Contractors who strip out buildings need to break concrete and masonry in cellars, stairwells and upper floors, where nobody should stand under the work and engine exhaust isn't allowed. They need a tracked, remote-controlled demolition machine of the one-tonne class. It must arrive through ordinary doorways and lifts, run from a site socket, carry the tools they already own, and stand firm with a tool at full reach in any direction. Ceilings are often low, and rubble falls on the machine.

The maker is a medium-sized builder of construction machines. It has cutting, forming, welding, machining, painting and assembly, and suppliers of castings, forgings, extrusions, plastics, rubber, electronics and fluid power.

| Need | Target or limit |
|---|---|
| Output | 150 a year |
| Tool at full reach | 160 kg |
| Reach of tool mount | 2.3 m out from the turning centre; 2.7 m up |
| Mass without tool | 1,100 kg at most |
| Access, tool and loose gear off | 900 mm clear doorway; lift 2.1 m deep |
| Ground clearance between tracks | 120 mm at least |
| Travel | 2 km/h; 25° ramp with tool |
| Supply | 400 V, three phases, 32 A, five-pole IEC 60309; 19.5 kW |
| Tool's oil | 45 l/min at 15 MPa; 80 °C at most on a 30 °C site; ISO 16028 couplings, size 12.5 |
| Tool's bracket | two hooks a side, 19 mm thick, 151 mm between sides, for 60 mm round journals 202 mm apart; one hook of each pair 48 mm deep behind its journal |
| Control | from 100 m; hand unit IP65; emergency stop on machine and hand unit, ISO 13850 |
| Cost | 45,000 euros to build, with at most 400 euros for tooling, spread over two years |

## Design

**1. Narrow in the doorway, wide at work**

A 900 mm doorway leaves 60 mm a side for steering if the machine is 780 wide. So 180 mm tracks run at 600 gauge.

On that base it tips sideways. The tool's centre can lie 0.1 m beyond its mount at 2.58 m, which gives 160 kg × (2.68 − 0.39) m = 366 kg·m and the arm about 160, against about 820 kg × 0.39 m = 320. Ballast up to the mass limit adds only 110 × 0.39 = 43.

Four folding legs put the feet 715 mm from the centreline. The load is then about 314 + 110 against 586 kg·m. Straight ahead the feet stand only 637 mm out: about 327 + 120 against 820 × 0.637 = 522, if the base's centre of mass lies on the slew axis, which has to be worked out. The link masses are estimates. With the legs folded it still tips, straight ahead too. So switches on legs and arm must block slewing and reaching out until all four legs are down, and lifting a leg until the arm is folded. Still to be worked out are the angles at which a leg counts as down and the arm as folded, the switches' places and leads, and a circuit in which one failed switch can't free a movement.

**2. An arm with a joint to spare**

A two-part arm with 1.1 m links reaches the 2.3 m out and 2.7 m up. For a given tool place and angle, though, its elbow can stand in only two places, often in the ceiling or the rubble. Three arms of 722, 1,179 and 833 mm plus tool tilt leave one joint free.

Arm 1 swings from 137° to 52° above level. Fully forward, with the others level, the hitch is 571 + 1,179 + 833 = 2,583 mm from the slew axis. With arm 1 upright it rises to about 3.0 m.

Cylinder 2 stands on the turret, not between arms 1 and 2. When arm 1 moves forward from upright by 38°, arm 2 drops 22° to level, instead of 38°. A rule for the operator remains: raise arm 2 before arm 1 goes forward. If that's forgotten the tool comes down with arm 1, as on any boom. A switch to enforce it would send the elbow up into low ceilings.

**3. One bore for eight cylinders**

The tool needs oil anyway, so oil moves the arm too. Electric screws would add a second power system and take the breaker's blows on their threads.

Cylinder 2 is weakest with arm 1 fully forward and arm 2 at its highest, where its lever is 89 mm. With arm 3 level the tool needs 1.57 kN × (1.18 m × cos 48° + 0.93 m) = 2.7 kNm and the arm about 1. A 50 bore gives 35 kN × 0.089 = 3.1 kNm, which is too little. A 63 bore pushes 18 MPa × 3,117 mm² = 56 kN and gives 5.0.

| Axis | Needed | Given |
|---|---|---|
| Joint 1 | at most 1.57 kN × 2.55 m = 4.0 kNm, plus the arm | 38.8 kN pull × 0.204 m = 7.9 kNm |
| Joint 3 | 1.57 × 0.93 = 1.5 kNm, plus arm 3 | 56 × 0.156 = 8.7 kNm |
| Tilt | 1.57 × 0.1 = 0.2 kNm | 39 kN pull × 0.069 = 2.7 kNm |
| Leg, fully down | about 0.66 × 11.3 = 7.5 kN, with the tool out over one foot | 56 × 0.064 / 0.44 = 8.1 kN |

Legs use the same bore with a shorter stroke. Fully down they have only 8% in hand, and a leg that sinks tips the machine. Their stroke must end 10 mm sooner, and their soles be turned 8° to lie flat there. That sets the feet 43 mm farther out, gives 56 × 0.076 / 0.485 = 8.8 kN and still lifts the tracks over 50 mm. How the turned soles come down on the floor has still to be worked out. Even if the longest cylinder, 910 mm when open, were only its 35 mm rod, it would buckle at 184 kN, against 65 kN at the 21 MPa relief. Counterbalance valves hold each cylinder, and hose-burst valves sit in its ports.

**4. All that a 32 A socket gives**

1.732 × 400 × 32 × 0.88 = 19.5 kW. An 18.5 kW two-pole motor drives a 19 cm³ load-sensing pump: 54 l/min × 18 MPa / 0.88 = 18.4 kW. Its rated current lies slightly above 32 A, so the valves are throttled near the limit, to about 52 l/min at 18 MPa. The 24 V supply adds at least 24 × 20 / 400 = 1.2 A at full load, so the motor's limit must come down to 30 A, which leaves about 49 l/min.

The motor lies lengthwise in a tub between the tracks. Upright, its 494 mm body would lift the turret. It has 5.7 mm under it and 11.6 at each side. Rails on its foot seats reach out to rubber mounts beside its belly, because there's no height for mounts beneath.

The pump sits in a bay of the tank's front ledge. A 170 W/K cooler sheds 6 kW at 35 K.

**5. Slewing without end**

A bought ball ring carries the turret, and a swivel with slip ring passes oil and current. The slew motor gives 160 cm³ × 18 MPa / 2π × 0.8 × 84/17 = 1.8 kNm. On a 10° floor the tool and the arm ask for (1.57 × 2.68 + 2.2) × sin 10° = 1.1.

**6. Tracks**

Each wheel motor gives 900 Nm on a 137.5 mm pitch radius, so the pair pulls 13 kN. A 25° ramp needs 1,150 kg × 9.81 × sin 25° = 4.8 kN plus rolling drag. Each motor has its own bearings and a spring-applied brake.

**7. Pivots that stay tight**

A plain pin hammers its fork loose. Here 23 hardened 35 mm pins end in cones. Bolts drive slit sleeves up the cones, which lock the pin in the fork, so it turns only in greased, sealed bronze bushes.

**8. Changing and keeping the tool**

The hooks lie on four 60 mm journals. A 1:8 wedge on each side closes behind the hook. A 12 mm pin through both wedges keeps the tool on if the draw screws fail.

**9. Plate instead of tooling**

The tooling allowance is 400 × 300 = 120,000 euros. Cast arms need patterns, and three large injection moulds for the covers would alone exceed it by my estimate. So S355 plate is laser-cut, welded and then bored. In its 80 mm deep part, arm 2 carries at most 1.57 kN × 1.45 m = 2.3 kNm from the tool, 42 MPa on a 54,400 mm³ section. Arm 3's weight, the cylinders' full push and the welds' fatigue under a breaker have still to be added.

The two hoods and the turret's top are vacuum-formed ASA, 4 mm thick. The console case does get a mould: it must be closed, light and open to radio, and all its openings lie in the draw, so no slides are needed.

**10. Stopping from either end**

Control is by radio, since a lead would lie in the rubble. Both stop buttons drop a safety relay that cuts the motor contactors and the valve supply. The operator steers by eye, so the joints have no encoders.

**11. Hoses**

Arm hoses run in wrap beside arm 1 and slide through eyes. Free loops in the turret give the length that stretching takes, about 290 mm. Leg hoses sag across the end frames.

**Making**
- Plate and sheet: laser, bending, welding; bores and seats machined after welding.
- Pins, rods, barrels, bosses: turned; pins and rods ground.
- Foot pads: moulded rubber. Gaskets: cut from sheet.
- Bought: motor, pump, valves, cooler, wheel motors, rubber tracks, slew ring, swivel, switchgear.

**Assembly**
1. Weld, bore and paint the chassis; press in bushes.
2. Fit wheel motors, rollers, idlers and tracks.
3. Lower in the tank, then the complete power pack; fit the cabinet.
4. Bolt on ring seat with swivel, ring and turret.
5. Pin on arms and cylinders.
6. Fit cooler panel and legs; run hoses and cables.
7. Fit covers; pair the console.

For service, the tank has a cleaning cover and a drain over a floor hatch, the filter sits in the tank's side, and the tracks are tensioned through side hatches.

**Check**
- Output: not shown; welding and assembly hours for three machines a week have to be worked out.
- 160 kg at full reach: forces met in the arm's cylinders; standing firm missed until the switches on legs and arm and the shorter leg stroke are worked out; the legs' thin margin, stability and breaker fatigue to be tested.
- Reach: met, 2.58 m out and 3.0 m up.
- Mass: met, 990 kg; weigh the first machine with oil.
- Doorway: met, 781 mm over the screw heads. Lift: met, about 1.9 m folded.
- Clearance: met under the tub, 133 mm; missed at the wheel motors, which hang to 106 mm just inside the tracks. Their axis lies 171 mm up, so motors at most 2 × (171 − 120) = 102 mm across there must replace them; whether such a one gives 900 Nm has to be asked of suppliers.
- Travel: met, 2.5 km/h; ramp force met, grip and balance to be tested.
- Supply: missed by the 24 V supply's current until the motor's limit is lowered to 30 A.
- Tool's oil: pump meets it, 49 l/min at 18 MPa against 45 at 15; pressure at the couplings and temperature (about 72 °C expected) to be tested.
- Couplings and bracket: met; size 12.5, journals 202 mm apart, hitch 150 mm wide inside the hooks' 151, wedges for backs of 47 to 49.5 mm.
- Falling rubble: not shown; drop tests must settle whether the ASA covers need steel over them.
- Control distance, IP65 and stop function: to be tested.
- Cost: not costed. Parts, hours and the moulds for covers, console and foot pads must be priced before release. One cylinder bore, one pin diameter, welded plate and formed covers serve it.

Weak spots still open: small gaps round the motor, whose body must be checked against the unit bought, and idler and roller axles held by friction under short bolts. That grip must be worked out with the machine's weight on one roller; if it falls short, the axles need seats in the plates.

The model that follows doesn't yet have the switches on the legs and arm, the shorter leg stroke with its turned soles, the slimmer wheel motors or the 30 A limit. All of them hold up its release: the switches and the stroke because people could be hurt, the motors and the limit because you asked for 120 mm and 32 A.

design.py (build123d, millimetres) builds the pieces and their assembly, and ends with product, the parts list, where each made piece names the folder of its shop programs. Its other words: bodies: what moves as one, the first standing still; joins: how the copies of a body hold; joints: a tree, each at 0 in the pose drawn; stops: copies that meet at the end of a range; loops: pins that close a linkage; couples: gears, screws, belts and cables; cables: drawn only; order: each copy with the way it comes from, and how far; show: about six seconds of the product at work; yearly: how many are made in a year; spec: the ratings, loads, sizes and flows of such a product; drives: what moves each axis; tools: tool points with their payload. Part 1 of 6:

FILE: design.py
"""Tracked demolition robot of the one-tonne class. x is to its right, y forward, z up; the slew axis is x = y = 0."""
import math
from collections import defaultdict
from contextlib import contextmanager
from functools import cache

from build123d import *


# Stock plate
T2, T3, T4, T5, T6, T8, T10, T13, T16, T19 = 1.9, 3.04, 3.42, 4.76, 6.35, 7.94, 9.53, 12.7, 15.88, 19.05
SHEET_BEND = 5  # inside radius in sheet to 3.42
PITCH = {3: 0.5, 4: 0.7, 5: 0.8, 6: 1, 8: 1.25, 10: 1.5, 12: 1.75, 16: 2}
CLEAR = {3: 3.4, 4: 4.5, 5: 5.5, 6: 6.6, 8: 9, 10: 11, 12: 13.5, 16: 17.5}
G14, G14_PITCH, G14_CORE = 13.157, 1.337, 11.8  # ISO 228 G1/4 port
G12, G34, G34_PITCH = 20.955, 26.441, 1.814  # ISO 228 G1/2 and G3/4 ports, of one pitch
GASKET, GASKET_SQUEEZED, FOAM, FOAM_SQUEEZED = 2, 1.6, 3, 2

# Pivots: 35 f7 expander pins, locked in their forks, in sealed H8 bushes
PIN_BORE, PIN_D, PIN_HALF, HITCH_PIN_HALF, PIN_THREAD = 35, 34.96, 75, 95, 24
PIN_INSET, CONE_LONG, CONE_ANGLE = 2, 16, 10  # the pin ends in a cone, short of the fork's face
SLEEVE_D, SLEEVE_DEPTH, SLEEVE_PROUD, SLEEVE_SLIT = 35.08, 13, 1.5, 1.5  # as the cone spreads it; lengths from the fork's face
ANCHOR_BORE, ANCHOR_D, ANCHOR_FLAT, KEEPER_SIZE = 30, 29.96, 10, (16, 40)
BUSH_SEAT, BUSH_D, BUSH_BORE, ARM_BUSH, PIVOT_SEAL = 42, 42.08, 35.08, 34, 4  # the bore closes to 35 H8 when pressed in
LEG_BOSS_WAIST = (48, 20)  # diameter and half length: the leg's cylinder swings into it
GREASE_BORE, GREASE_HOLE = 10, 3  # along the pin, and out between its two bushes
RING_D, RING_HOLE, FORK_HALF, EYE_FORK_HALF, BOSS_HALF = 60, 60.4, 55, 42, 54.5
CAP_D, CAP_T = 54, 6
WELD_NUTS = {5: (9, 4), 6: (10, 5), 8: (14, 6.5)}  # DIN 929: across flats, height
WASHERS = {6: (6.4, 12, 1.6), 8: (8.4, 16, 1.6)}  # ISO 7089: bore, outside, thickness

# Cylinders: 63 bore, 35 rod, 18 MPa; lengths run from the base pin
BORE, BARREL_D, ROD_D, PISTON_D = 63, 75, 34.93, 62.9  # the rod as ground: its hard chrome brings it to 35 f7, in the gland's H8
EYE_D, EYE_HALF, EYE_FLAT = 70, 41, 28
ROD_BEVEL, LEG_ROD_BEVEL, ROD_SPIGOT = 10, 6, (10, 3)  # weld grooves of 45 degrees, and the spigot that centres the rod in its eye
SEAM_ROOT, SEAM_BEVEL = 65, 3  # the 60 degree V between base and barrel, which the base's spigot backs
BARREL_START, PISTON_START, PISTON_LONG, GLAND_DEPTH, GLAND_HEAD = 42, 46, 36, 34, 8
GLAND_THREAD, GLAND_PITCH, MOUTH_DEPTH, ROD_THREAD, ROD_PITCH = 66, 1.5, 17, 24, 2
PISTON_GROOVE, RING_GROOVE, SEAL_GROOVE, WIPER_GROOVE = (53, 17, 25), (58, 9.1, 14.5), (43, 18, 24), (41, 35, 39.15)  # diameter, from, to
RING_CORD, BACKUP_WIDE = 3, 1.4  # the gland's O-ring, and the back-up ring on its dry side that closes the gap to the barrel
WIPER_MOUTH, WIPER_PROUD = 39, 1  # the gland is opened for the wiper's lip, which stands out of it
ROD_NECK, NECK_LONG, NECK_BORE = 21, 3.4, 25  # groove for the O-ring 21 x 2.5 between rod and piston
SEAL_SQUEEZE = 1.3  # on the diameter
MOUTH_D, GLAND_THREAD_START, SPANNER_HOLE, PISTON_SPANNER, GLAND_SPANNER = 64.4, 20, (6, 5), 20, 29  # holes for a pin spanner
PORT_D, PORT_INSET, PORT_SIDE, PORT_LONG, PORT_REACH, PORT_THREAD, BURST_VALVE_LONG = 6, 4, 25, 30, 23, 13, 32
PORT_RISE = 14.5  # of the port's axis over the barrel: room for a ring spanner
ARM_CLOSED, LIFT_CLOSED, ARM_STROKE, LEG_CLOSED, LEG_STROKE = 550, 560, 350, 373.5, 213  # cylinder 2 has the longer rod: the folded arm rests on its stroke end
ROD_GUARD_LONG, ROD_GUARD_SCREW, SHIELD_SLOTS = 458, 16, ((204, 144), (346, 112))  # slots: middle and length

# Chassis
TUB_HALF, TUB_FLOOR, TUB_TOP = 175, 140, 455
LEG_STATIONS, FRAME_HALF = (-809, 637), 54.5
TUB_REAR, TUB_FRONT = LEG_STATIONS[0] + FRAME_HALF, LEG_STATIONS[1] - FRAME_HALF
FRAME_BOTTOM, FRAME_TOP, AIR_WINDOW_Z = 134, 372, 275
END_SCREWS = [(x, AIR_WINDOW_Z + z) for x in (-120, 120) for z in (-35, 35)]
COVER_SCREWS = [(hand * x, z) for x, z in ((189, 323), (212, 202)) for hand in (-1, 1)]
JIG_HOLE, FRAME_JIG_HOLES, ROCKER_JIG_HOLES = 8, [(x, z) for x in (-196, 196) for z in (200, 270)], [(70, 38), (240, 34)]  # hold plates for boring
IDLER_JIG_HOLES, SEAT_JIG_HOLES = [(0, -100), (0, 100)], [(x, y) for x in (-100, 100) for y in (-100, 100)]
TABLE_JIG_HOLES = [(hand * x, y) for x, y in ((100, 265), (235, -165)) for hand in (-1, 1)]
SHELF_Z, SHELF_TOP, SHELF_END, PANEL_Y = 387, 495, 240, -701
GRILLE_Z, GRILLE_SIZE = 512, (350, 190)
GRILLE_SCREWS = [(x, GRILLE_Z + z) for x in (-165, 165) for z in (-70, 70)]
PANEL_LUGS, PANEL_SCREW_Z, DECK_SCREWS = (-358, -192, 192, 358), 475, [(-130, 400), (130, 400)]
NOSE_VENT_AT, NOSE_VENT_SIZE, NOSE_VENT_ROWS = 250, (44, 8), (408, 423, 438, 453)  # along the nose wall's slant
FLOOR_HATCH_Y, FLOOR_HATCH_SIZE = -490, (250, 200)
FLOOR_HATCH_SCREWS = [(x, FLOOR_HATCH_Y + y) for x in (-145, 145) for y in (-100, 0, 100)]
RAIL_X, SEAT_RAIL_SIZE, SEAT_RAIL_HIGH = 190, (60, 500), 18  # faced after welding
SEAT_HALF, SEAT_HIGH, SEAT_FOOT_X, SPIGOT_D, SPIGOT_PLAY, SPIGOT_HIGH = 250, 16, 159.5, 340.1, 0.3, 2  # faced on both sides
SEAT_SCREWS = [(200, y) for y in (-225, -130, 130, 225)]
SEAT_Z = TUB_TOP + SEAT_RAIL_HIGH
SEAT_TOP = SEAT_Z + SEAT_HIGH

# Tracks: 180 x 72 x 35 rubber track
GAUGE_HALF, TRACK_WIDE, TRACK_PITCH, TRACK_LINKS, SPROCKET_TEETH = 300, 180, 72, 35, 12
WHEEL_Z, WHEEL_R, CARCASS, HORN, SPROCKET_Y = 171, 131, 24, 18, -490
WHEELBASE = (TRACK_LINKS - SPROCKET_TEETH) * TRACK_PITCH / 2
IDLER_Y, ROLLER_Y, ROLLER_R = SPROCKET_Y + WHEELBASE, -84, 48
ROLLER_Z = WHEEL_Z - WHEEL_R + ROLLER_R
BEAM_HALF, BEAM_BOTTOM, BEAM_TOP, BEAM_REAR, BEAM_NOSE = 58.65, 72, 235, -300, 440
STUBS, STUB_Z, STUB_SECTION = (-200, 120), 190, (100, 80, 6)
STUB_LONG = GAUGE_HALF - BEAM_HALF - T10 - TUB_HALF
RIB_OFFSET, BRACE_REACH, BRACE_BEND = 33, 107, 8  # ribs from the stub's middle; the arch's flats from the sprocket's axis
SPARE_AXLE_HOLES = [(ROLLER_Y - 125, ROLLER_Z + 4), (ROLLER_Y + 125, ROLLER_Z + 4)]
HATCH_AT, HATCH_SCREWS, NOSE_WINDOW = (171, 164), [(-54, 0), (54, 0)], (406, 40, 58)
CABLE_WINDOW, CABLE_WINDOW_SIZE = (-255, 418), (70, 34)
HUB_D, HUB_PCD, DRIVE_SPIGOT, DRIVE_PCD = 150, 176, 130, 160
TRAVEL_VALVE, TRAVEL_PORTS, TRAVEL_DRAIN = (-42, 24), ((-8, 4), (-8, 36)), (22, 20)  # valve block on the motor's back: where it starts, depth
YOKE_Y, YOKE_HALF, YOKE_HIGH = 180, 58.4, 70
WHEEL_GAP, WHEEL_SPACER, WHEEL_SEAL = 2, (32, 7.5), 5  # a shaft seal runs on the spacer outside each bearing
IDLER_HALF, IDLER_SEAT, ROLLER_HALF = YOKE_HALF - T10 - WHEEL_GAP, 72, BEAM_HALF - WHEEL_GAP
BEARING_BORE, BEARING_D, BEARING_WIDE = 25, 52, 15  # 6205-2RS
WHEEL_RECESS = WHEEL_SPACER[1] - WHEEL_GAP + BEARING_WIDE
AXLE_SEAT, WHEEL_SEAT, AXLE_THREAD = 25.01, 51.98, 22  # k5 and N7 for the 6205

# Legs, in the plane (outward, up)
LEG_PIVOT, LEG_ANCHOR, LEG_REACH, LEG_HALF, LEG_BACK = (273, 216), (223, 331), 483, 69.5, 58
FOOT_ANGLE, FOOT_SIZE, FOOT_CENTRE, PAD_T = 118, (155, 172), (442.5, -292), 33.5
GUARD_HALF, GUARD_KNEE, GUARD_UPPER, GUARD_LOWER = 73.6, (145, 200), (264, 18), (128, 4)  # knee from the base pin; length and lean of each face
GUARD_LUG, GUARD_BOLTS = (68, 140), [(56, 84), (56, 124)]  # along the barrel, below where the hose turns in to the gland's port

# Power pack and tank
MOTOR_D, MOTOR_LONG, MOTOR_SHAFT, MOTOR_KEY = 314, 494, (42, 110), (12, 8, 90)  # IEC 160L; its fan is at the front, and its flange under the swivel
MOTOR_FLANGE, MOTOR_SPIGOT, MOTOR_BOLTS, MOTOR_FLANGE_T = 250, 180, 215, 26  # IEC 60072 FT215
MOTOR_SHELL, MOTOR_FRAME, MOTOR_OUTLET = 270, (50, 385), (135, 152, 70)  # the finned frame, from the flange; the cable's outlet: angle, radius, and its mouth from the flange
MOTOR_SEAT, MOTOR_SEAT_X, MOTOR_SEAT_WIDE, MOTOR_SEAT_HOLES = 120, 95, 26, (108, 362)  # the faces for its detachable feet: under and beside the shaft, and their holes from the flange
MOTOR_PAD, MOTOR_PAD_X, MOTOR_PAD_STATIONS, MOTOR_RAIL_RIM = 30, 127, (30, 310), 20  # stations: from the flange, alike before and behind the power pack's centre of mass
MOTOR_FLANGE_Y, BELL_LONG, BELL_FLANGE_T, PUMP_BAY = 15, 155, 14, 126  # the pump lies in a bay of the tank's front ledge: half width
PUMP_TEE, PUMP_TEE_SLANT, PUMP_TEE_HALF = (-88, 0, 124), 55, 32  # on the pump's side: up to the swivel, and down under the tank
MOTOR_RAIL_Z = TUB_FLOOR + T6 + MOTOR_PAD
MOTOR_Z = MOTOR_RAIL_Z + T13 + MOTOR_SEAT
MOTOR_PADS = [(x, MOTOR_FLANGE_Y + y) for x in (-MOTOR_PAD_X, MOTOR_PAD_X) for y in MOTOR_PAD_STATIONS]
TANK_HALF, TANK_FRONT, TANK_BACK, TANK_STEP, TANK_Z, TANK_HIGH = 164, -324, -522, (-662, 412), 275, 295  # 24 l; the step lies under the cooler, and leaves 75 free at its fans
TANK_BARS, TANK_BAR_WIDE, TANK_SCREW, TANK_MARGIN = (-686, -305), 30, (120, 146), 3.5  # rear and front; the floor stands out of the walls for their weld
TANK_SCREWS = [(hand * x, y) for hand in (-1, 1) for x, y in zip(TANK_SCREW, TANK_BARS)]
TANK_TOP = TANK_Z + T5 + TANK_HIGH + T10
BAFFLE_X, BAFFLE_HIGH, LID_TONGUE, HOOD_SEAT_FOOT = -40, 220, 52, 20
CLEANING_Y, CLEANING_SIZE, CLEANING_RIM = -390, (200, 80), 22
CLEANING_SCREWS = [(x, CLEANING_Y + y) for x in (-105, -35, 35, 105) for y in (-51, 51)]
CASE_DRAINS, DRAIN_AT, DRAIN_BOSS = [((140, -470), 1), ((40, -365), -1), ((-60, -365), -1)], (0, -420), T16  # pump and travel motors: place, and which way the mouth looks
FILTER_AT, FILTER_TURN, FILTER_HOLE, FILTER_SCREW, FILTER_INLET = (-400, 502), -30, 72, 50, 32  # as (y, z) in the tank's right side
FILLER_AT, SENSOR_AT, SUCTION_AT, SUCTION_Z = (-75, -498), (-135, -498), (-140, -455), 205
COOLER_SIZE, COOLER_FANS, COOLER_DEEP, COOLER_PORT = (346, 176, 65), (-86, 86), 104, (135, 15)
SUCTION_D, SUCTION_WALL, SUCTION_BEND, SUCTION_LEG = 32, 2.5, 64, 50
PUMP_SUCTION = (96, SUCTION_Z - MOTOR_Z, 130)  # its elbow's mouth: the hose turns to it level, under the bell housing
BANK_Y, BANK_HALF, BANK_SCREW, BANK_HIGH, BANK_PORTS = -660, 116, 90, 110, [(k - 2.5) * 30 for k in range(6)]
WORK_PORTS, REAR_PORTS, MAIN_PORT, SIGNAL_PORT, TANK_ELBOW = (30, 80), (42, 68), (102, 55), (22, 40), (62, 100)
PIPE_D, PIPE_WALL, PIPE_BEND, ELBOW_REACH, ELBOW_SOCKET, ELBOW_LONG = 15, 1.5, 30, 38, 18, 30  # ISO 8434-1, 15 L

# Slew and turret
MODULE, RING_TEETH, PINION_TEETH, BACKLASH = 5, 84, 17, 0.3
PINION_X = -MODULE * (RING_TEETH + PINION_TEETH) / 2
RACE_HIGH, RACE_STEP, OUTER_PCD, INNER_PCD = 44, 9, 376, 304
RACE_D, RECESS_D, RECESS_DEEP, SWIVEL_PILOT, SWIVEL_SEAT = 340, 340.05, 2, 80, 80.1  # the inner race stands in a recess of the table
INNER_SCREWS = 16
PINION_HIGH, PINION_HUB, PINION_RECESS, PINION_CAP = 46, (56, 9), 13, 44
SHAFT_D, KEY_WIDE, KEY_LONG, KEYWAY = 32, 10, 40, 19.3
SAE_A_PILOT, SAE_A_SEAT, SAE_A_BOLTS = 82.55, 82.6, 106.4
TABLE_Z, TABLE_R, TABLE_HOLE = SEAT_TOP + RACE_STEP + RACE_HIGH - RECESS_DEEP, 308, 150
TABLE_TOP = TABLE_Z + T16
SWIVEL_SCREWS, SWIVEL_SLOT, SWIVEL_LUG, FORK_SCREWS = [(x, y) for x in (-35, 35) for y in (-48, 48)], (280, 60), (16, 70), [(-18, -92), (18, -92)]
SWIVEL_LOW, SWIVEL_PAD, PIPE_Y, PIPE_Z = -32, 50, 19, 585  # its lower ports under its flange, and its upper ports
STEM_ELBOW_DIPS = (0, 35)  # from level: the return passes under the slip ring's leads
SWIVEL_FOOT, CHEEK_TIES = SEAT_TOP + SPIGOT_HIGH, (-180, 297)
TURRET_BANK, TURRET_BANK_FACE, TURRET_BANK_SCREW, TURRET_BOX = (217, -35), -90, (-12, 104), 34
TOP_PORTS, PIPE_PORT, BANK_DRAIN = (-75, -45), -57, (-70, 85)  # across the turret's bank
TOOL_VALVE, TILT_VALVE, FIRST_VALVE, LIFT_VALVE, CROWD_VALVE, SLEW_VALVE = BANK_PORTS
TOP_ELBOWS, TOP_ELBOW_REACH = (17, 38), 16  # for cylinder 2, whose hoses pass straight over the cheek: height over the bank

# Arm: pins on the turret as (y, z); pins on each link as (along, across) from its own pivot
JOINT_1, ANCHOR_1, ANCHOR_2 = (130, 620), (-128, 655), (250, 618)
ARM_1, HORN_PIN = 722, (760, 92)
ARM_2, LIFT_PIN, ANCHOR_3 = 1179, (265, -68), (438, -93)
ARM_3, CROWD_PIN, ANCHOR_4, ROCKER_PIVOT = 833, (154, -182), (6, 105), (734, 0)
ROCKER, TILT_PIN, LINK, HITCH = 286, (195, 60), 204, 202
HITCH_WEB, GUIDE_BACK, GUIDE_FACE, GUIDE_SPAN, GUIDE_HIGH = 83, 42, 82, (-30, 8), 20  # along and across the hitch
WEDGE_TIP, WEDGE_HEAD, WEDGE_TAPER, WEDGE_REACH, WEDGE_TRAVEL = -34, 18, 1 / 8, 125, 20  # reach: its ramp on the line of the journals, drawn right home
DRAW_SCREW_X, GUIDE_RELIEF, DRAW_SPRING = 71, 7, (20, 10.2, 8.8)  # eight disc springs DIN 2093 A 20, pressed flat
SAFETY_AT, SAFETY_PIN, SAFETY_HOLE, CLIP_WIRE = (101, 0), (12, 210), 13, 3
BOX_HALF, BULKHEAD_AT, HOSE_X = 42.5, 825, 88
COUPLINGS, COUPLING_X, COUPLING_THREAD, SPARE_PORT = (-12, -110), 104, 22, 14
HOSE_EYE_1, HOSE_EYE_2, HOSE_EYE_BORE, HOSE_EYE_REACH = (300, 12), (400, -25), 58, HOSE_X - BOX_HALF - T10
POSE = (109.5, -15, -64, -4)  # arms 1, 2, 3 and the hitch, from level

# Covers
HOOD_HALF, HOOD_RIM, HOOD_DECK, HOOD_SADDLE, HOOD_TOP, HOOD_REAR, HOOD_WAIST, HOOD_NOSE = 385, 468, 598, 652, 688, PANEL_Y - 5, 250, 540
HOOD_DRAFT, HOOD_CHAMFER, HOOD_HOLE, HOOD_SEAM, SKIN, ROUND = 3, 25, 320, 1, 4, 22
HOOD_SCREW_Z, HOOD_SCREW_YS, NOSE_SCREW = 481, (-670, -12, 12), 210
BOW_Y, BOW_SCREWS, BOW_THREAD, HOOD_SEAT_Y, HOOD_TOP_SCREW = 351, (188, 204), 14, -570, 58  # what carries the hoods along their seam
VENT_SIZE, VENT_PITCH, VENT_START, VENT_ROWS = (12, 18), 21, -625, (523, 545, 601, 623)
RIGHT_VENTS, LEFT_VENTS = 11, 9
STOP_AT, STOP_WINDOW, BOOM_SLOT = (-398, 530), 56, (-575, 160, 40)
TURRET_R, TURRET_BACK, TURRET_FORE, SKIRT_Z, SEAM_Z, CREASE_Z = 362, -70, 6, 606, 695, 792
SLOT_CORNER, BOOM_SLOT_CORNER = 110, 20
TURRET_DRAFT, SLOT_HALF, SLOT_REAR, SKIRT_GAP, BACK_PANEL_TOP, BACK_PANEL_ARC = 3, 125, -372, 62, 815, 50
POST_ANGLES, SKIRT_SCREW_Z, SHELL_SCREW_Z = (-72, -27, 25, 62), 624, 706
POST_SCREWS, POST_THREAD = [(TURRET_R - T2 - 0.1, SKIRT_SCREW_Z), (TURRET_R - SKIN - 1.2, SHELL_SCREW_Z)], 16
LAMP_AZIMUTH, LAMP_LEAN, LAMP_FOOT, LAMP_UP, LAMP_SIZE, LAMP_SCREW = 52, 28, 716, 46, (120, 56, 14), 50
TURRET_VENTS, TURRET_VENT_SIZE = [(-180 + y, 768 + z) for y in (-9, 9) for z in (-24, 0, 24)], (10, 19)
BOOM_Y, BOOM_TOP, BOOM_END, BOOM_SECTION, BOOM_THREAD = -531, 688, -818, (50, 34), 22
BOOM_POST, BOOM_SCREWS, CORD_DROP, CORD_GRIP_LONG, BOOM_EARTH = 64, (-21, 21), 23, 52, -70  # the cable's axis lies CORD_DROP under the boom's top

# Electrics
CABINET_AT, CABINET_SIZE, CABINET_RIM = (-270, -514), (170, 352, 178), 18
CABINET_SCREWS = [(x, y) for x in (-58, 58) for y in (-100, 100)]
LID_SCREWS = [(x, y) for x in (-75, 75) for y in (-162, -54, 54, 162)] + [(0, -166), (0, 166)]
GLAND_X, GLAND_ZS, ISOLATOR_AT, ISOLATOR_SIZE, PANEL_HOLE = -62, (30, 72), (-655, 436), (50, 50, 55), 22.5
RAIL_MIDDLE, RAIL_HALF, RAIL_HIGH = 19, 137, 7.5
RAIL_SCREWS = [(0, RAIL_MIDDLE + y) for y in (-100, 100)]
RAIL_UNITS = {"Contactor": (86, 45, 92, (-92, -32)), "Interlock": (70, 14, 84, (-62,)), "Soft starter": (110, 45, 150, (14,)), "Power supply": (110, 48, 115, (62,)),
              "Phase relay": (90, 17.5, 66, (96,)), "Electronic fuse": (80, 27, 70, (119,)), "Safety relay": (99, 22.5, 114, (145,))}  # across, along, high, places
TRAY_EARTH, LID_EARTH, CHASSIS_EARTH, SUPPLY_GLAND = (40, 130), (30, -50), (-335, -215), (-560, 538)
BUTTON_HOLE, BUTTON_KEY, BUTTON_THREAD, STOP_BOSS = 22.3, (3.2, 24.1), 12, (50, 36)  # IEC 60947-5-1 keyed hole of 22; the boss is hollow for the button's nut
BOX_AT, BOX_SIZE, BOX_LUG, RECEIVER_AT = (275, -558), (128, 188, 52), 104, (280, -350)
RECEIVER_LUG = 62
BOARD_SIZE, BOARD_HOLES, BOARD_Z = (100, 160), [(x, y) for x in (-45, 45) for y in (-75, 75)], 9
BOARD_PLUGS = {"supply": (-20, 68), "bus": (22, 68), "sensors": (41, 30), "coils": (-10, -68), "outputs": (29, -68)}
BOX_SCREWS = [(x, y) for x in (-58, 58) for y in (-88, 88)]

# Console, in the plane of its face
CONSOLE_AT, CONSOLE_TILT, CONSOLE_HALF, CONSOLE_DEEP, CONSOLE_WALL, CONSOLE_DRAFT = (64, -584, 804), 62, 228, 57, 3, 1.5
JOYSTICK_X, JOYSTICK_SCREW, WING_DROP, BELT_SCREW, REST_SCREWS = 172, 30, 14, (0, -40), (-36, 14)
REST_X, RAIL_Y, RAIL_D, RAIL_BEND, RAIL_RISE, RAIL_SINK = CONSOLE_HALF + 1 + T16 / 2, -100, 10, 25, 36, 16
FACE_SCREWS, WING_SCREWS = [(x, y) for x in (-116, 116) for y in (-62, 70)], [(x, y) for x in (-208, 208) for y in (-42, 42)]  # those in the wings
CASE_RIM, FACE_Z, SEAL_STOP = FOAM_SQUEEZED - CONSOLE_DEEP, FOAM_SQUEEZED, 8  # standoffs and pads set the squeeze of the gaskets
DIALS, TOGGLES, STOP_BUTTON, DISPLAY_AT = [(-72, -32), (-62, -66), (-22, -62), (22, -62), (68, -42)], [(-72, 14), (72, 6)], (0, 44), (0, -2)
BUTTON_ROOM, DIAL_ROOM, DISPLAY_ROOM = 33, 14, (68, 32, 4)  # in the case, under the face
BATTERY_AT, BATTERY_SIZE, BATTERY_SCREW, CHARGE_SOCKET = (0, -62), (90, 46, 17), 53, (85, -50)
BATTERY_FLANGE = (122, 62)
AERIAL_SIZE, AERIAL_RISE = (80, 12, 0.8), 25  # on the plastic wall, well clear of the metal back
BELT_X, BELT_SECTION, BELT_GAP, BUCKLE_SIZE = 55, (50, 1.6), 6, (58, 14, 44)
BELT_FALL = [(-738, 662), (-836, 540), (-884, 440), (-908, 310), (-912, 150), (-900, 60), (-900, 30)]
HAND_BOARD_SIZE, HAND_BOARD_HOLES, HAND_BOARD_POST = (120, 70), [(x, y) for x in (-55, 55) for y in (-30, 30)], 10
HAND_BOARD_PLUGS = {"battery": (42, -27), "charger": (29, -27), "power": (16, -27), "switches": (-10, -27), "left stick": (-52, 0), "right stick": (52, 0),
                    "display": (8, 27), "stop": (-30, 27), "aerial": (-12, 2)}
HAND_BOARD_Z, WING_POST = HAND_BOARD_POST - CONSOLE_DEEP, CONSOLE_DEEP - WING_DROP - CONSOLE_WALL


# ---------------------------------------------------------------- plane geometry and sketches

def polar(length, angle, origin=(0, 0)):
    return origin[0] + length * math.cos(math.radians(angle)), origin[1] + length * math.sin(math.radians(angle))


def heading(a, b):
    return math.degrees(math.atan2(b[1] - a[1], b[0] - a[0]))


def carried(point, angle, origin=(0, 0)):
    """Where a point of a link lies when the link stands at that angle on origin."""
    return polar(math.hypot(*point), heading((0, 0), point) + angle, origin)


def corner(a, b, opposite):
    """The angle between two sides of a triangle."""
    return math.degrees(math.acos((a * a + b * b - opposite * opposite) / (2 * a * b)))


def meet(a, from_a, b, from_b, hand):
    """The point at those distances from a and b; hand 1 is left of the line from a to b."""
    return polar(from_a, heading(a, b) + hand * corner(from_a, math.dist(a, b), from_b), a)


def circle_of(count, diameter, start=0):
    return [polar(diameter / 2, start + 360 * k / count) for k in range(count)]


def joined(turns):
    """A face from corners (start, middle, end), with straight lines between them."""
    edges = []
    for (start, middle, end), (following, _, _) in zip(turns, turns[1:] + turns[:1]):
        if math.dist(start, end) > 1e-6:
            edges.append(Edge.make_three_point_arc(start, middle, end))
        if math.dist(end, following) > 1e-6:
            edges.append(Edge.make_line(end, following))
    face = Face(Wire(edges))
    return face if face.normal_at().Z > 0 else -face


def outline(*points):
    """A polygon; a third number rounds that corner."""
    turns = []
    for before, here, after in zip(points[-1:] + points[:-1], points, points[1:] + points[:1]):
        radius, back = here[2] if len(here) > 2 else 0, heading(here, before)
        half = ((heading(here, after) - back + 180) % 360 - 180) / 2
        run = radius / math.tan(math.radians(abs(half))) if radius else 0
        turns.append((polar(run, back, here), polar(math.hypot(run, radius) - radius, back + half, here), polar(run, back + 2 * half, here)))
    return joined(turns)


def lobes(*circles):
    """The anticlockwise outline that runs tangent round circles (x, y, r); a negative r is a hollow, 0 a sharp corner."""
    runs = [heading(a, b) - math.degrees(math.asin((b[2] - a[2]) / math.dist(a[:2], b[:2]))) for a, b in zip(circles, circles[1:] + circles[:1])]
    turns = []
    for (x, y, r), arrive, leave in zip(circles, runs[-1:] + runs[:-1], runs):
        sweep = (leave - arrive) % 360 if r > 0 else -((arrive - leave) % 360)
        turns.append(tuple(polar(r, arrive - 90 + sweep * f, (x, y)) for f in (0, 0.5, 1)))
    return joined(turns)


def folded(path, thickness, radius=SHEET_BEND):
    """The section of a bent sheet, which lies on the left of path."""
    ways = [heading(a, b) for a, b in zip(path, path[1:])]
    right, left = [], []
    for point, arrive, leave in zip(path, ways[:1] + ways, ways + ways[-1:]):
        half = ((leave - arrive + 180) % 360 - 180) / 2
        right.append((*point, radius + thickness * (half > 0) if half else 0))
        left.append((*polar(thickness / math.cos(math.radians(half)), arrive + half + 90, point), radius + thickness * (half < 0) if half else 0))
    return outline(*right, *left[::-1])


def mirrored(*points):
    """The right half of an outline, followed by its left half."""
    return (*points, *((-p[0], *p[1:]) for p in points[::-1]))


def turned(*steps):
    """The half section of a turned piece about Z, from (diameter, z)."""
    return Plane.XZ * outline(*((d / 2, z) for d, z in steps))


def sleeve(outside, bore, start, end, edge=0.5, mouth=0.5):
    """The half section of a ring, chamfered inside and outside."""
    return turned((bore + 2 * mouth, start), (outside - 2 * edge, start), (outside, start + edge), (outside, end - edge),
                  (outside - 2 * edge, end), (bore + 2 * mouth, end), (bore, end - mouth), (bore, start + mouth))


def gear(teeth, thinning):
    """An involute wheel with a tooth on +x."""
    pitch_r, rolled = MODULE * teeth / 2, lambda a: math.tan(a) - a
    base_r, root_r, tip_r = pitch_r * math.cos(math.radians(20)), pitch_r - 1.25 * MODULE, pitch_r + MODULE
    radii = [max(base_r, root_r) + (tip_r - max(base_r, root_r)) * f for f in (0, 0.1, 0.3, 0.6, 1)]
    halves = [math.degrees((math.pi * MODULE / 2 - thinning) / (2 * pitch_r) + rolled(math.radians(20)) - rolled(math.acos(base_r / r))) for r in radii]
    edges, step = [], 360 / teeth
    for a in (k * step for k in range(teeth)):
        up, down = ([Vector(*polar(r, a + hand * h)) for r, h in zip(radii, halves)] for hand in (-1, 1))
        edges += [Edge.make_spline(up), Edge.make_three_point_arc(up[-1], polar(tip_r, a), down[-1]), Edge.make_spline(down[::-1])]
        foot = [polar(root_r, a + h) for h in (halves[0], step / 2, step - halves[0])]
        edges.append(Edge.make_three_point_arc(*foot))
        if root_r < base_r:
            edges += [Edge.make_line(down[0], foot[0]), Edge.make_line(foot[2], polar(base_r, a + step - halves[0]))]
    wheel = Face(Wire(edges))
    return wheel.fillet_2d(0.48 * MODULE, [v for v in wheel.vertices() if Vector(v).length < root_r + 0.01]) if root_r < base_r else wheel


def holes(diameter, points):
    """Round holes in the open sketch."""
    with Locations(*points):
        Circle(diameter / 2, mode=Mode.SUBTRACT)


def windows(width, height, radius, points):
    """Windows with round corners in the open sketch."""
    with Locations(*points):
        RectangleRounded(width, height, radius, mode=Mode.SUBTRACT)


def honeycomb(pitch, row_pitch, columns, rows, z):
    """Staggered rows of upright hexagons in the open sketch."""
    half, tip = pitch / 2 - 1.25, 0.3 * pitch
    top = (row_pitch + tip) / 2 - 1
    with Locations(*[((k - (columns - 1 - row % 2) / 2) * pitch, z + (row - (rows - 1) / 2) * row_pitch) for row in range(rows) for k in range(columns - row % 2)]):
        add(outline((0, -top), (half, tip - top), (half, top - tip), (0, top), (-half, top - tip), (-half, tip - top)), mode=Mode.SUBTRACT)


def drilled(diameter, depth, places):
    """Holes in the open part, down the -z of each place."""
    with Locations(*places):
        Cylinder(diameter / 2, depth, align=(Align.CENTER, Align.CENTER, Align.MAX), mode=Mode.SUBTRACT)


def pointed(diameter, depth, places):
    """Blind holes in the open part, with the drill's point beyond that depth."""
    tool = Solid.revolve(turned((0, 0), (diameter, 0), (diameter, -depth), (0, -depth - 0.3 * diameter)), 360, Axis.Z)
    with Locations(*places):
        add(tool, mode=Mode.SUBTRACT)


def tapped(size, depth, places):
    """Blind tapped holes in the open part: the thread, three pitches of core hole, and the drill's point."""
    core, floor = round(size - PITCH[size], 1), depth + 3 * PITCH[size]
    tool = Solid.revolve(turned((0, 0), (size, 0), (size, -depth), (core, -depth), (core, -floor), (0, -floor - 0.3 * core)), 360, Axis.Z)
    with Locations(*places):
        add(tool, mode=Mode.SUBTRACT)


def block(width, length, height, places=((0, 0, 0),), mode=Mode.ADD):
    """Blocks in the open part, standing on each place."""
    with Locations(*places):
        Box(width, length, height, align=(Align.CENTER, Align.CENTER, Align.MIN), mode=mode)


def stud(diameter, height, places=((0, 0, 0),)):
    """Round bosses in the open part, standing on each place."""
    with Locations(*places):
        Cylinder(diameter / 2, height, align=(Align.CENTER, Align.CENTER, Align.MIN))


def facing(point, way):
    """A place at point with its z along way."""
    return Plane(point, z_dir=way).location


def facet(point, azimuth, lean):
    """A plane through point that looks toward azimuth and leans back by lean; its x is level."""
    return Plane(point, x_dir=(*polar(1, azimuth + 90), 0), z_dir=(*polar(math.cos(math.radians(lean)), azimuth), math.sin(math.radians(lean))))


FLIP = Rot(180, 0, 0)
SIDE_VIEW, END_VIEW = Plane.YZ.location, Plane.XZ.location


# ---------------------------------------------------------------- pivots

def cone_d(z):
    """The pin's cone, z outward from the fork's face."""
    return PIN_D - 2 * (z + PIN_INSET + CONE_LONG) * math.tan(math.radians(CONE_ANGLE))


def make_pin(half=PIN_HALF):
    end, tip = half - PIN_INSET, cone_d(-PIN_INSET)
    with BuildPart() as pin:
        revolve(turned((0, -end), (tip, -end), (PIN_D, CONE_LONG - end), (PIN_D, end - CONE_LONG), (tip, end), (0, end)), Axis.Z)
        tapped(16, PIN_THREAD, [Pos(0, 0, end), Pos(0, 0, -end) * FLIP])
        pointed(GREASE_BORE, end, [(0, 0, end)])
        drilled(GREASE_HOLE, 16, [facing((PIN_D / 2, 0, 1), (1, 0, 0))])
    return pin.part


def make_hitch_pin():
    return make_pin(HITCH_PIN_HALF)


def make_cone_sleeve():
    """The cap drives it up the pin's cone, which spreads it into the fork's bore."""
    with BuildPart() as cone:
        revolve(turned((cone_d(-SLEEVE_DEPTH), -SLEEVE_DEPTH), (PIN_BORE - 0.6, -SLEEVE_DEPTH), (SLEEVE_D, 1 - SLEEVE_DEPTH), (SLEEVE_D, SLEEVE_PROUD), (cone_d(SLEEVE_PROUD), SLEEVE_PROUD)), Axis.Z)
        block(10, SLEEVE_SLIT, SLEEVE_DEPTH + SLEEVE_PROUD, [(PIN_BORE / 2, 0, -SLEEVE_DEPTH)], Mode.SUBTRACT)
    return cone.part


def make_anchor_pin():
    """Its step stops on the inner end plate, its flat lies against the keeper, and the end cover keeps it in."""
    tail, step, end = -FRAME_HALF - T6, T13 - FRAME_HALF, FRAME_HALF - 0.3
    with BuildPart() as pin:
        revolve(turned((0, tail), (ANCHOR_D - 2, tail), (ANCHOR_D, tail + 1), (ANCHOR_D, step), (PIN_D, step), (PIN_D, end - 1), (PIN_D - 2, end), (0, end)), Axis.Z)
        block(ANCHOR_D, ANCHOR_D, T6 + 0.5, [(ANCHOR_FLAT + ANCHOR_D / 2, 0, tail)], Mode.SUBTRACT)
    return pin.part


def make_pin_keeper():
    return make_strip(*KEEPER_SIZE, T6)


def make_pin_cap():
    with BuildPart() as cap:
        revolve(turned((CLEAR[16], 0), (CAP_D, 0), (CAP_D, CAP_T - 2), (CAP_D - 4, CAP_T), (CLEAR[16], CAP_T)), Axis.Z)
    return cap.part


def make_arm_bush():
    with BuildPart() as bush:
        revolve(sleeve(BUSH_D, BUSH_BORE, 0, ARM_BUSH), Axis.Z)
    return bush.part


def make_ring(bore, length):
    with BuildPart() as ring:
        revolve(sleeve(RING_D, bore, 0, length, 1, 1), Axis.Z)
    return ring.part


def make_short_ring():
    return make_ring(PIN_BORE, PIN_HALF - FORK_HALF)


def make_long_ring():
    return make_ring(PIN_BORE, PIN_HALF - EYE_FORK_HALF)


def make_boss():
    return make_ring(BUSH_SEAT, 2 * BOSS_HALF)


def make_leg_boss():
    waist, half = LEG_BOSS_WAIST
    with BuildPart() as boss:
        add(make_boss())
        revolve(turned((waist, BOSS_HALF - half), (RING_D, BOSS_HALF - half), (RING_D, BOSS_HALF + half), (waist, BOSS_HALF + half)), Axis.Z, mode=Mode.SUBTRACT)
    return boss.part


def make_spacer():
    with BuildPart() as spacer:
        revolve(sleeve(50, PIN_BORE + 0.5, 0, PIN_HALF - T19 - EYE_HALF - 0.5), Axis.Z)
    return spacer.part


# ---------------------------------------------------------------- cylinders

def barrel_end(stroke):
    return PISTON_START + PISTON_LONG + stroke + GLAND_DEPTH


def ports(stroke):
    return PISTON_START + PORT_INSET, barrel_end(stroke) - GLAND_DEPTH + PORT_INSET


def make_barrel(stroke):
    """Its seam to the base is welded through the wall: 1100 mm2, 51 MPa at full push."""
    end = barrel_end(stroke)
    with BuildPart() as barrel:
        revolve(turned((BORE, BARREL_START), (SEAM_ROOT, BARREL_START), (BARREL_D, BARREL_START + SEAM_BEVEL), (BARREL_D, end - 0.5), (BARREL_D - 1, end),
                       (GLAND_THREAD, end), (GLAND_THREAD, end - MOUTH_DEPTH), (MOUTH_D, end - MOUTH_DEPTH), (BORE, end - MOUTH_DEPTH - 2)), Axis.Z)
        drilled(PORT_D, 10, [facing((BARREL_D / 2, 0, z), (1, 0, 0)) for z in ports(stroke)])
    return barrel.part


def make_arm_barrel():
    return make_barrel(ARM_STROKE)


def make_leg_barrel():
    return make_barrel(LEG_STROKE)


def make_rod(closed, bevel=ROD_BEVEL):
    """The groove at its eye is filled with weld. Full pull makes 50 MPa in the arm's 783 mm2, and 71 in a leg's 546, which pushes when it works."""
    tip, shoulder, end, spigot = PISTON_START + 1, PISTON_START + PISTON_LONG, closed - EYE_FLAT, ROD_SPIGOT[0] - 0.1
    with BuildPart() as rod:
        revolve(turned((0, tip), (ROD_THREAD - 3, tip), (ROD_THREAD, tip + 1.5), (ROD_THREAD, shoulder - NECK_LONG), (ROD_NECK, shoulder - NECK_LONG), (ROD_NECK, shoulder),
                       (ROD_D - 2, shoulder), (ROD_D, shoulder + 3), (ROD_D, end - bevel), (ROD_D - 2 * bevel, end), (spigot, end),
                       (spigot, end + ROD_SPIGOT[1] - 1), (spigot - 1, end + ROD_SPIGOT[1] - 0.5), (0, end + ROD_SPIGOT[1] - 0.5)), Axis.Z)
    return rod.part


def make_arm_rod():
    return make_rod(ARM_CLOSED)


def make_lift_rod():
    return make_rod(LIFT_CLOSED)


def make_leg_rod():
    return make_rod(LEG_CLOSED, LEG_ROD_BEVEL)


def make_cylinder_base():
    with BuildPart() as base:
        revolve(turned((0, EYE_FLAT), (BARREL_D - 4, EYE_FLAT), (BARREL_D, EYE_FLAT + 2), (BARREL_D, BARREL_START - SEAM_BEVEL), (SEAM_ROOT, BARREL_START), (BORE - 0.3, BARREL_START),
                       (BORE - 0.3, PISTON_START - 1), (BORE - 2.3, PISTON_START), (0, PISTON_START)), Axis.Z)
    return base.part


def make_eye():
    with BuildPart() as eye:
        revolve(sleeve(EYE_D, BUSH_SEAT, -EYE_HALF, EYE_HALF, 1, 1), Axis.Z)
        split(bisect_by=Plane.YZ.offset(EYE_FLAT), keep=Keep.BOTTOM)
        drilled(*ROD_SPIGOT, [facing((EYE_FLAT, 0, 0), (1, 0, 0))])
    return eye.part


def make_piston():
    root, low, high = PISTON_GROOVE
    with BuildPart() as piston:
        revolve(turned((ROD_THREAD, 0), (55, 0), (55, 7), (PISTON_D - 2, 7), (PISTON_D, 8), (PISTON_D, low), (root, low), (root, high), (PISTON_D, high),
                       (PISTON_D, PISTON_LONG - 1), (PISTON_D - 2, PISTON_LONG), (NECK_BORE + 1, PISTON_LONG), (NECK_BORE, PISTON_LONG - 0.5),
                       (NECK_BORE, PISTON_LONG - NECK_LONG), (ROD_THREAD, PISTON_LONG - NECK_LONG)), Axis.Z)
        pointed(*SPANNER_HOLE, [Pos(x, 0, 0) * FLIP for x in (-PISTON_SPANNER, PISTON_SPANNER)])
    return piston.part


def groove(land, cut):
    return (land, cut[1]), (cut[0], cut[1]), (cut[0], cut[2]), (land, cut[2])


def make_gland():
    top, start, relief = GLAND_DEPTH + GLAND_HEAD, GLAND_THREAD_START, GLAND_DEPTH - 3.15
    with BuildPart() as gland:
        revolve(turned((PIN_BORE, 0), (56, 0), (56, 7.5), (PISTON_D - 1, 7.5), (PISTON_D, 8), *groove(PISTON_D, RING_GROOVE), (PISTON_D, start), (GLAND_THREAD - 2, start), (GLAND_THREAD, start + 1),
                       *groove(GLAND_THREAD, (63.5, relief, GLAND_DEPTH))[:3], (BARREL_D, GLAND_DEPTH), (BARREL_D, top - 1.5), (BARREL_D - 3, top), (WIPER_MOUTH, top),
                       (WIPER_MOUTH, WIPER_GROOVE[2]), *groove(PIN_BORE, WIPER_GROOVE)[2::-1], *groove(PIN_BORE, SEAL_GROOVE)[::-1]), Axis.Z)
        pointed(*SPANNER_HOLE, [(x, 0, top) for x in (-GLAND_SPANNER, GLAND_SPANNER)])
    return gland.part


def make_port_block():
    """Its z runs along the barrel from the mouth of the G1/4 port, which is faced to ISO 1179-1; its -x face is welded on."""
    with BuildPart() as port:
        block(PORT_SIDE, PORT_SIDE, PORT_LONG, [(PORT_SIDE / 2 - PORT_RISE, 0, 0)])
        revolve(turned((0, 0), (G14, 0), (G14, PORT_THREAD), (G14_CORE, PORT_THREAD), (G14_CORE, PORT_REACH + 1), (0, PORT_REACH + 4.5)), Axis.Z, mode=Mode.SUBTRACT)
        drilled(PORT_D, PORT_RISE, [facing((-PORT_RISE, 0, PORT_REACH - 2), (-1, 0, 0))])
    return port.part


def make_guard_pad():
    with BuildPart() as pad:
        with BuildSketch():
            RectangleRounded(32, 54, 3)
            holes(8, [(0, -ROD_GUARD_SCREW), (0, ROD_GUARD_SCREW)])
        extrude(amount=T10)
    return pad.part


def make_rod_guard():
    """It rides on the rod's eye and slides over the barrel."""
    with BuildPart() as guard:
        extrude(Plane.YZ.offset(18) * folded([(49, -10), (34, T3), (-34, T3), (-49, -10)], T3), -ROD_GUARD_LONG)
        with BuildSketch():
            with Locations((-230, 0), (-365, 0)):
                SlotOverall(110, 22)
        extrude(amount=T3, mode=Mode.SUBTRACT)
        drilled(CLEAR[8], T3, [(0, y, T3) for y in (-ROD_GUARD_SCREW, ROD_GUARD_SCREW)])
    return guard.part


def make_barrel_shield():
    """A cheek on each side of cylinder 4; x runs along the barrel from the base pin, y toward the arm."""
    with BuildPart() as shield:
        with BuildSketch():
            add(outline((60, -33, 8), (400, -33, 40), (481, 29, 6), (60, 29, 8)))
            for middle, length in SHIELD_SLOTS:
                with Locations((middle, -2)):
                    SlotOverall(length, 36, mode=Mode.SUBTRACT)
        extrude(amount=T3)
    return shield.part


def make_wiper():
    """Its heel sits in the groove, and its lip scrapes the rod outside the gland."""
    (root, low, high), top, lip = WIPER_GROOVE, GLAND_DEPTH + GLAND_HEAD + WIPER_PROUD, ROD_D - SEAL_SQUEEZE
    with BuildPart() as wiper:
        revolve(turned((ROD_D + 1, low + 0.2), (root, low + 0.2), (root, high - 0.2), (WIPER_MOUTH - 0.4, high - 0.2), (WIPER_MOUTH - 0.4, high + 1), (ROD_D + 0.6, top),
                       (lip, top), (lip, top - 1), (ROD_D + 1, high)), Axis.Z)
    return wiper.part


def make_seal(outside, bore, start, end):
    with BuildPart() as seal:
        revolve(sleeve(outside, bore, start + 0.2, end - 0.2, 0.8, 0.8), Axis.Z)
    return seal.part


def make_o_ring(bore, cord):
    with BuildPart() as ring:
        Torus((bore + cord) / 2, cord / 2)
    return ring.part


def make_backup_ring():
    with BuildPart() as ring:
        with BuildSketch():
            Circle(BORE / 2)
            holes(RING_GROOVE[0], [(0, 0)])
        extrude(amount=BACKUP_WIDE)
    return ring.part

def make_burst_valve():
    with BuildPart() as valve:
        with BuildSketch():
            RegularPolygon(8.5, 6, major_radius=False)
        extrude(amount=8 - BURST_VALVE_LONG)
        stud(14, 8, [(0, 0, -BURST_VALVE_LONG)])
        stud(G14, 10)
        drilled(6, BURST_VALVE_LONG + 10, [(0, 0, 10)])
    return valve.part


# ---------------------------------------------------------------- chassis

def make_tub_floor():
    with BuildPart() as floor:
        with BuildSketch():
            with Locations((0, (TUB_REAR + TUB_FRONT) / 2)):
                Rectangle(2 * (TUB_HALF - T6), TUB_FRONT - TUB_REAR)
            holes(CLEAR[10], MOTOR_PADS + [(x, BANK_Y) for x in (-BANK_SCREW, BANK_SCREW)])
            holes(40, [(0, 450)])  # drain
            windows(*FLOOR_HATCH_SIZE, 20, [(0, FLOOR_HATCH_Y)])
            holes(6, FLOOR_HATCH_SCREWS)
        extrude(amount=T6)
    return floor.part


def make_floor_hatch():
    """Under the lower valve bank's hoses; the bank comes out through it, and the tank drains through its hole."""
    with BuildPart() as hatch:
        with BuildSketch():
            with Locations((0, FLOOR_HATCH_Y)):
                RectangleRounded(FLOOR_HATCH_SIZE[0] + 76, FLOOR_HATCH_SIZE[1] + 40, 12)
            holes(40, [DRAIN_AT])
        extrude(amount=T6)
        with Locations(*[Pos(*p) * FLIP for p in FLOOR_HATCH_SCREWS]):
            CounterSinkHole(CLEAR[6] / 2, 6.8, counter_sink_angle=90)
    return hatch.part


def arch(reach, foot):
    """Five sides of an octagon over the sprocket's axis, anticlockwise, as (y, z)."""
    side = reach * math.tan(math.radians(22.5))
    return [(SPROCKET_Y + y, WHEEL_Z + z) for y, z in mirrored((reach, foot - WHEEL_Z), (reach, side), (side, reach))]


def make_tub_side():
    with BuildPart() as side:
        with BuildSketch():
            add(outline((TUB_REAR, TUB_FLOOR), (TUB_FRONT, TUB_FLOOR), (TUB_FRONT, 350), (555, 350, 8), (540, SHELF_Z), (525, SHELF_Z), (490, TUB_TOP, 20),
                        (-560, TUB_TOP, 20), (-600, 400, 20), (PANEL_Y, 400), (PANEL_Y, SHELF_Z), (-712, SHELF_Z), (-728, 350, 8), (TUB_REAR, 350)))
            add(outline(*((*p, 12) for p in arch(BRACE_REACH - T6 - 7, TUB_FLOOR + 16))), mode=Mode.SUBTRACT)  # hoses and bolts of the travel motor
            windows(*CABLE_WINDOW_SIZE, 16, [CABLE_WINDOW])
        extrude(amount=T6)
    return side.part


def make_tub_brace():
    """It lies on the tub's side, from the rear end frame up to the shelf."""
    with BuildPart() as brace:
        extrude(outline((TUB_REAR, 235), (-486, SHELF_Z), (-560, SHELF_Z), (TUB_REAR, 275)), T8)
    return brace.part


def make_window_grommet():
    width, height = CABLE_WINDOW_SIZE
    with BuildPart() as grommet:
        for grow, start, thickness in ((4, -2, 2), (0, 0, T6), (4, T6, 2)):
            with BuildSketch(Plane.XY.offset(start)):
                RectangleRounded(width + 2 * grow, height + 2 * grow, 16 + grow)
                windows(width - 5, height - 5, 13.5, [(0, 0)])
            extrude(amount=thickness)
    return grommet.part


def end_plate_outline():
    right = [(TUB_HALF - 10, FRAME_BOTTOM + 10, 10), (*LEG_PIVOT, 42), (*LEG_ANCHOR, FRAME_TOP - LEG_ANCHOR[1])]
    return lobes(*mirrored(*right))


def both_sides(point):
    return [point, (-point[0], point[1])]


def make_end_plate():
    with BuildPart() as plate:
        with BuildSketch():
            add(end_plate_outline())
            holes(RING_HOLE, both_sides(LEG_PIVOT))
            holes(PIN_BORE, both_sides(LEG_ANCHOR))
            holes(8, END_SCREWS + COVER_SCREWS)
            windows(206, 96, 30, [(0, AIR_WINDOW_Z)])
        extrude(amount=T13)
    return plate.part


def make_inner_end_plate():
    with BuildPart() as plate:
        with BuildSketch():
            add(end_plate_outline())
            holes(RING_HOLE, both_sides(LEG_PIVOT))
            holes(ANCHOR_BORE, both_sides(LEG_ANCHOR))
            holes(JIG_HOLE, FRAME_JIG_HOLES)
            windows(316, 150, 20, [(0, 255)])  # air and hoses
        extrude(amount=T13)
    return plate.part


def make_strip(length, width, thickness):
    """A plain plate from x = 0, centred on y."""
    with BuildPart() as strip:
        with BuildSketch():
            Rectangle(length, width, align=(Align.MIN, Align.CENTER))
        extrude(amount=thickness)
    return strip.part


def make_disc(outside, hole, thickness):
    with BuildPart() as disc:
        with BuildSketch():
            Circle(outside / 2)
            holes(hole, [(0, 0)])
        extrude(amount=thickness)
    return disc.part


def make_end_tie():
    return make_strip(250, 2 * (FRAME_HALF - T13), T6)


def make_end_cover():
    with BuildPart() as cover:
        with BuildSketch():
            add(outline(*mirrored((TUB_HALF, FRAME_BOTTOM + 2, 5), (236, 185, 5), (236, 350, 5), (190, FRAME_TOP, 5))))
            holes(CLEAR[8], END_SCREWS + COVER_SCREWS)
            windows(206, 96, 30, [(0, AIR_WINDOW_Z)])
        extrude(amount=T3)
    return cover.part


def make_end_grille():
    with BuildPart() as grille:
        with BuildSketch():
            with Locations((0, AIR_WINDOW_Z)):
                RectangleRounded(276, 120, 40)
            honeycomb(18, 22.5, 11, 4, AIR_WINDOW_Z)
            holes(CLEAR[8], END_SCREWS)
        extrude(amount=T2)
    return grille.part


def hood_wall(z, depth=0):
    """How far out the hood's side stands at that height, less depth."""
    return HOOD_HALF - (z - HOOD_RIM) * math.tan(math.radians(HOOD_DRAFT)) - depth / math.cos(math.radians(HOOD_DRAFT))


def nose_path():
    """The right half of the nose wall's outside, which the hood's rim overlaps."""
    inset = HOOD_HALF - hood_wall(SHELF_TOP, SKIN + 0.1)
    origin, front = polar(-inset, HOOD_CHAMFER, (HOOD_HALF, HOOD_WAIST)), HOOD_NOSE - inset
    return polar(10, 90 + HOOD_CHAMFER, origin), (origin[0] - (front - origin[1]) * math.tan(math.radians(HOOD_CHAMFER)), front)


def hood_screws():
    """Places on the outside of the right hood."""
    slant = polar(hood_wall(HOOD_SCREW_Z) - HOOD_HALF, HOOD_CHAMFER, polar(NOSE_SCREW, 90 + HOOD_CHAMFER, (HOOD_HALF, HOOD_WAIST)))
    return [facet((hood_wall(HOOD_SCREW_Z), y, HOOD_SCREW_Z), 0, HOOD_DRAFT) for y in HOOD_SCREW_YS] + [facet((*slant, HOOD_SCREW_Z), HOOD_CHAMFER, HOOD_DRAFT)]


def hood_top_screws():
    """Places on the right hood, over the bow and over the seat on the tank."""
    return [Plane((HOOD_TOP_SCREW, y, z)) for y, z in ((BOW_Y, HOOD_DECK), (HOOD_SEAT_Y, HOOD_SADDLE))]


def reflected(plane):
    flip = lambda v: (-v.X, v.Y, v.Z)
    return Plane(flip(plane.origin), z_dir=flip(plane.z_dir))


def make_shelf(screws, reliefs=(), window=None):
    heel, (start, nose) = hood_wall(SHELF_Z, SKIN), nose_path()
    with BuildPart() as shelf:
        extrude(Plane.XZ.offset(-PANEL_Y) * folded([(TUB_HALF, SHELF_Z), (heel, SHELF_Z), (hood_wall(SHELF_TOP, SKIN), SHELF_TOP)], T4), PANEL_Y - SHELF_END)
        extrude(Plane.XY.offset(SHELF_Z) * outline((TUB_HALF, SHELF_END), (heel - 12, SHELF_END), (heel - 12, start[1] + 6), (*nose, 18), (TUB_HALF, nose[1])), T4)
        drilled(CLEAR[8], 12, [p.location for p in hood_screws()[:-1]])
        drilled(CLEAR[6], T4, [(*p, SHELF_Z + T4) for p in screws + [(x, BOW_Y) for x in BOW_SCREWS]])
        for point in reliefs:
            drilled(14, T4, [(*point, SHELF_Z + T4)])
        if window:
            with BuildSketch(facet((hood_wall(window[1], SKIN), *window), 0, HOOD_DRAFT)):
                RectangleRounded(STOP_WINDOW, STOP_WINDOW, 8)
            extrude(amount=-T4, mode=Mode.SUBTRACT)
    return shelf.part


def right_shelf_screws():
    return [(x, y + hand * lug) for (x, y), lug in ((BOX_AT, BOX_LUG), (RECEIVER_AT, RECEIVER_LUG)) for hand in (-1, 1)]


def make_right_shelf():
    return make_shelf(right_shelf_screws())


def make_left_shelf():
    screws, reliefs = ([(x - CABINET_AT[0], y + CABINET_AT[1]) for x, y in points] for points in (CABINET_SCREWS, RAIL_SCREWS))
    with BuildPart() as shelf:
        add(mirror(make_shelf([*screws, (-CHASSIS_EARTH[0], CHASSIS_EARTH[1])], reliefs, ISOLATOR_AT), Plane.YZ, mode=Mode.PRIVATE))
    return shelf.part


def make_nose_wall():
    vent = polar(NOSE_VENT_AT, 90 + HOOD_CHAMFER, nose_path()[0])
    with BuildPart() as wall:
        extrude(Plane.XY.offset(SHELF_Z + T4) * folded(mirrored(*nose_path()), T4, 16), SHELF_TOP - SHELF_Z - T4)
        drilled(10, T4 + 1, [seat * Pos(0, 0, T4 + 0.5) for seat in nose_seats()])
        drilled(CLEAR[6], T4, [facing((x, nose_path()[1][1], z), (0, 1, 0)) for x, z in DECK_SCREWS])
        with BuildSketch(facet((*vent, 0), HOOD_CHAMFER, 0), facet((-vent[0], vent[1], 0), 180 - HOOD_CHAMFER, 0)):
            with Locations(*[(0, z) for z in NOSE_VENT_ROWS]):
                SlotOverall(*NOSE_VENT_SIZE)
        extrude(amount=-T4, mode=Mode.SUBTRACT)
    return wall.part


def nose_seats():
    """Where the hoods' front screws come out of the upright nose wall."""
    screw, deep = hood_screws()[-1], hood_wall(HOOD_SCREW_Z) - hood_wall(SHELF_TOP, SKIN + 0.1) + T4
    x, y, z = screw.origin - screw.z_dir * deep / math.cos(math.radians(HOOD_DRAFT))
    return [facet((x, y, z), HOOD_CHAMFER, 0).location, facet((-x, y, z), 180 - HOOD_CHAMFER, 0).location]


def make_screw_pad():
    """Its thread leans with the hood's side."""
    with BuildPart() as pad:
        with BuildSketch():
            RectangleRounded(30, 20, 3)
        extrude(amount=T10)
        drilled(8, T10 + 2, [Pos(0, 0, T10) * Rot(-HOOD_DRAFT, 0, 0) * Pos(0, 0, 1)])
    return pad.part


def make_rear_panel():
    """The hoods lie on its top edge."""
    top, saddle = HOOD_TOP - SKIN, HOOD_SADDLE - SKIN
    with BuildPart() as panel:
        with BuildSketch():
            add(outline(*mirrored((hood_wall(SHELF_Z, SKIN + 0.5), SHELF_Z, 5), (hood_wall(657, SKIN + 0.5), 657, 20), (328, top, 20), (153, top, 20), (103, saddle, 10))))
            windows(GRILLE_SIZE[0] - 46, GRILLE_SIZE[1] - 24, 8, [(0, GRILLE_Z)])
            holes(CLEAR[8], GRILLE_SCREWS + [(x, PANEL_SCREW_Z) for x in PANEL_LUGS])
            holes(CLEAR[6], DECK_SCREWS)
        extrude(amount=T3)
    return panel.part


def make_panel_lug():
    with BuildPart() as lug:
        with BuildSketch():
            add(outline(*mirrored((12, SHELF_Z + T4), (12, PANEL_SCREW_Z + 14, 6))))
            holes(8, [(0, PANEL_SCREW_Z)])
        extrude(amount=T10)
    return lug.part


def make_deck_cover():
    """It roofs the tub from the rear panel to the rear end frame; a second one, from the nose wall to the front end frame."""
    face = PANEL_Y - T3
    with BuildPart() as cover:
        extrude(Plane.YZ * folded([(TUB_REAR - T13, FRAME_TOP), (face, FRAME_TOP), (face, DECK_SCREWS[0][1] + 12)], T3), TUB_HALF - T6 - 1, both=True)
        drilled(CLEAR[6], T3, [facing((x, face, z), (0, 1, 0)) for x, z in DECK_SCREWS])
    return cover.part


def make_hood_bow():
    """It stands on the shelves, and carries the hoods' deck ahead of the turret."""
    foot, top = SHELF_Z + T4, HOOD_DECK - SKIN
    inner, outer = BOW_SCREWS[0] - 8, BOW_SCREWS[1] + 8
    with BuildPart() as bow:
        with BuildSketch():
            add(outline(*mirrored((inner, top - 26, 30), (inner, foot), (outer, foot), (outer - 8, top - 30, 20), (290, top - 12, 5), (290, top, 5))))
        extrude(amount=T13)
        tapped(6, BOW_THREAD, [facing((x, top, T13 / 2), (0, 1, 0)) for x in (-HOOD_TOP_SCREW, HOOD_TOP_SCREW)])
        tapped(6, BOW_THREAD, [facing((hand * x, foot, T13 / 2), (0, -1, 0)) for x in BOW_SCREWS for hand in (-1, 1)])
    return bow.part
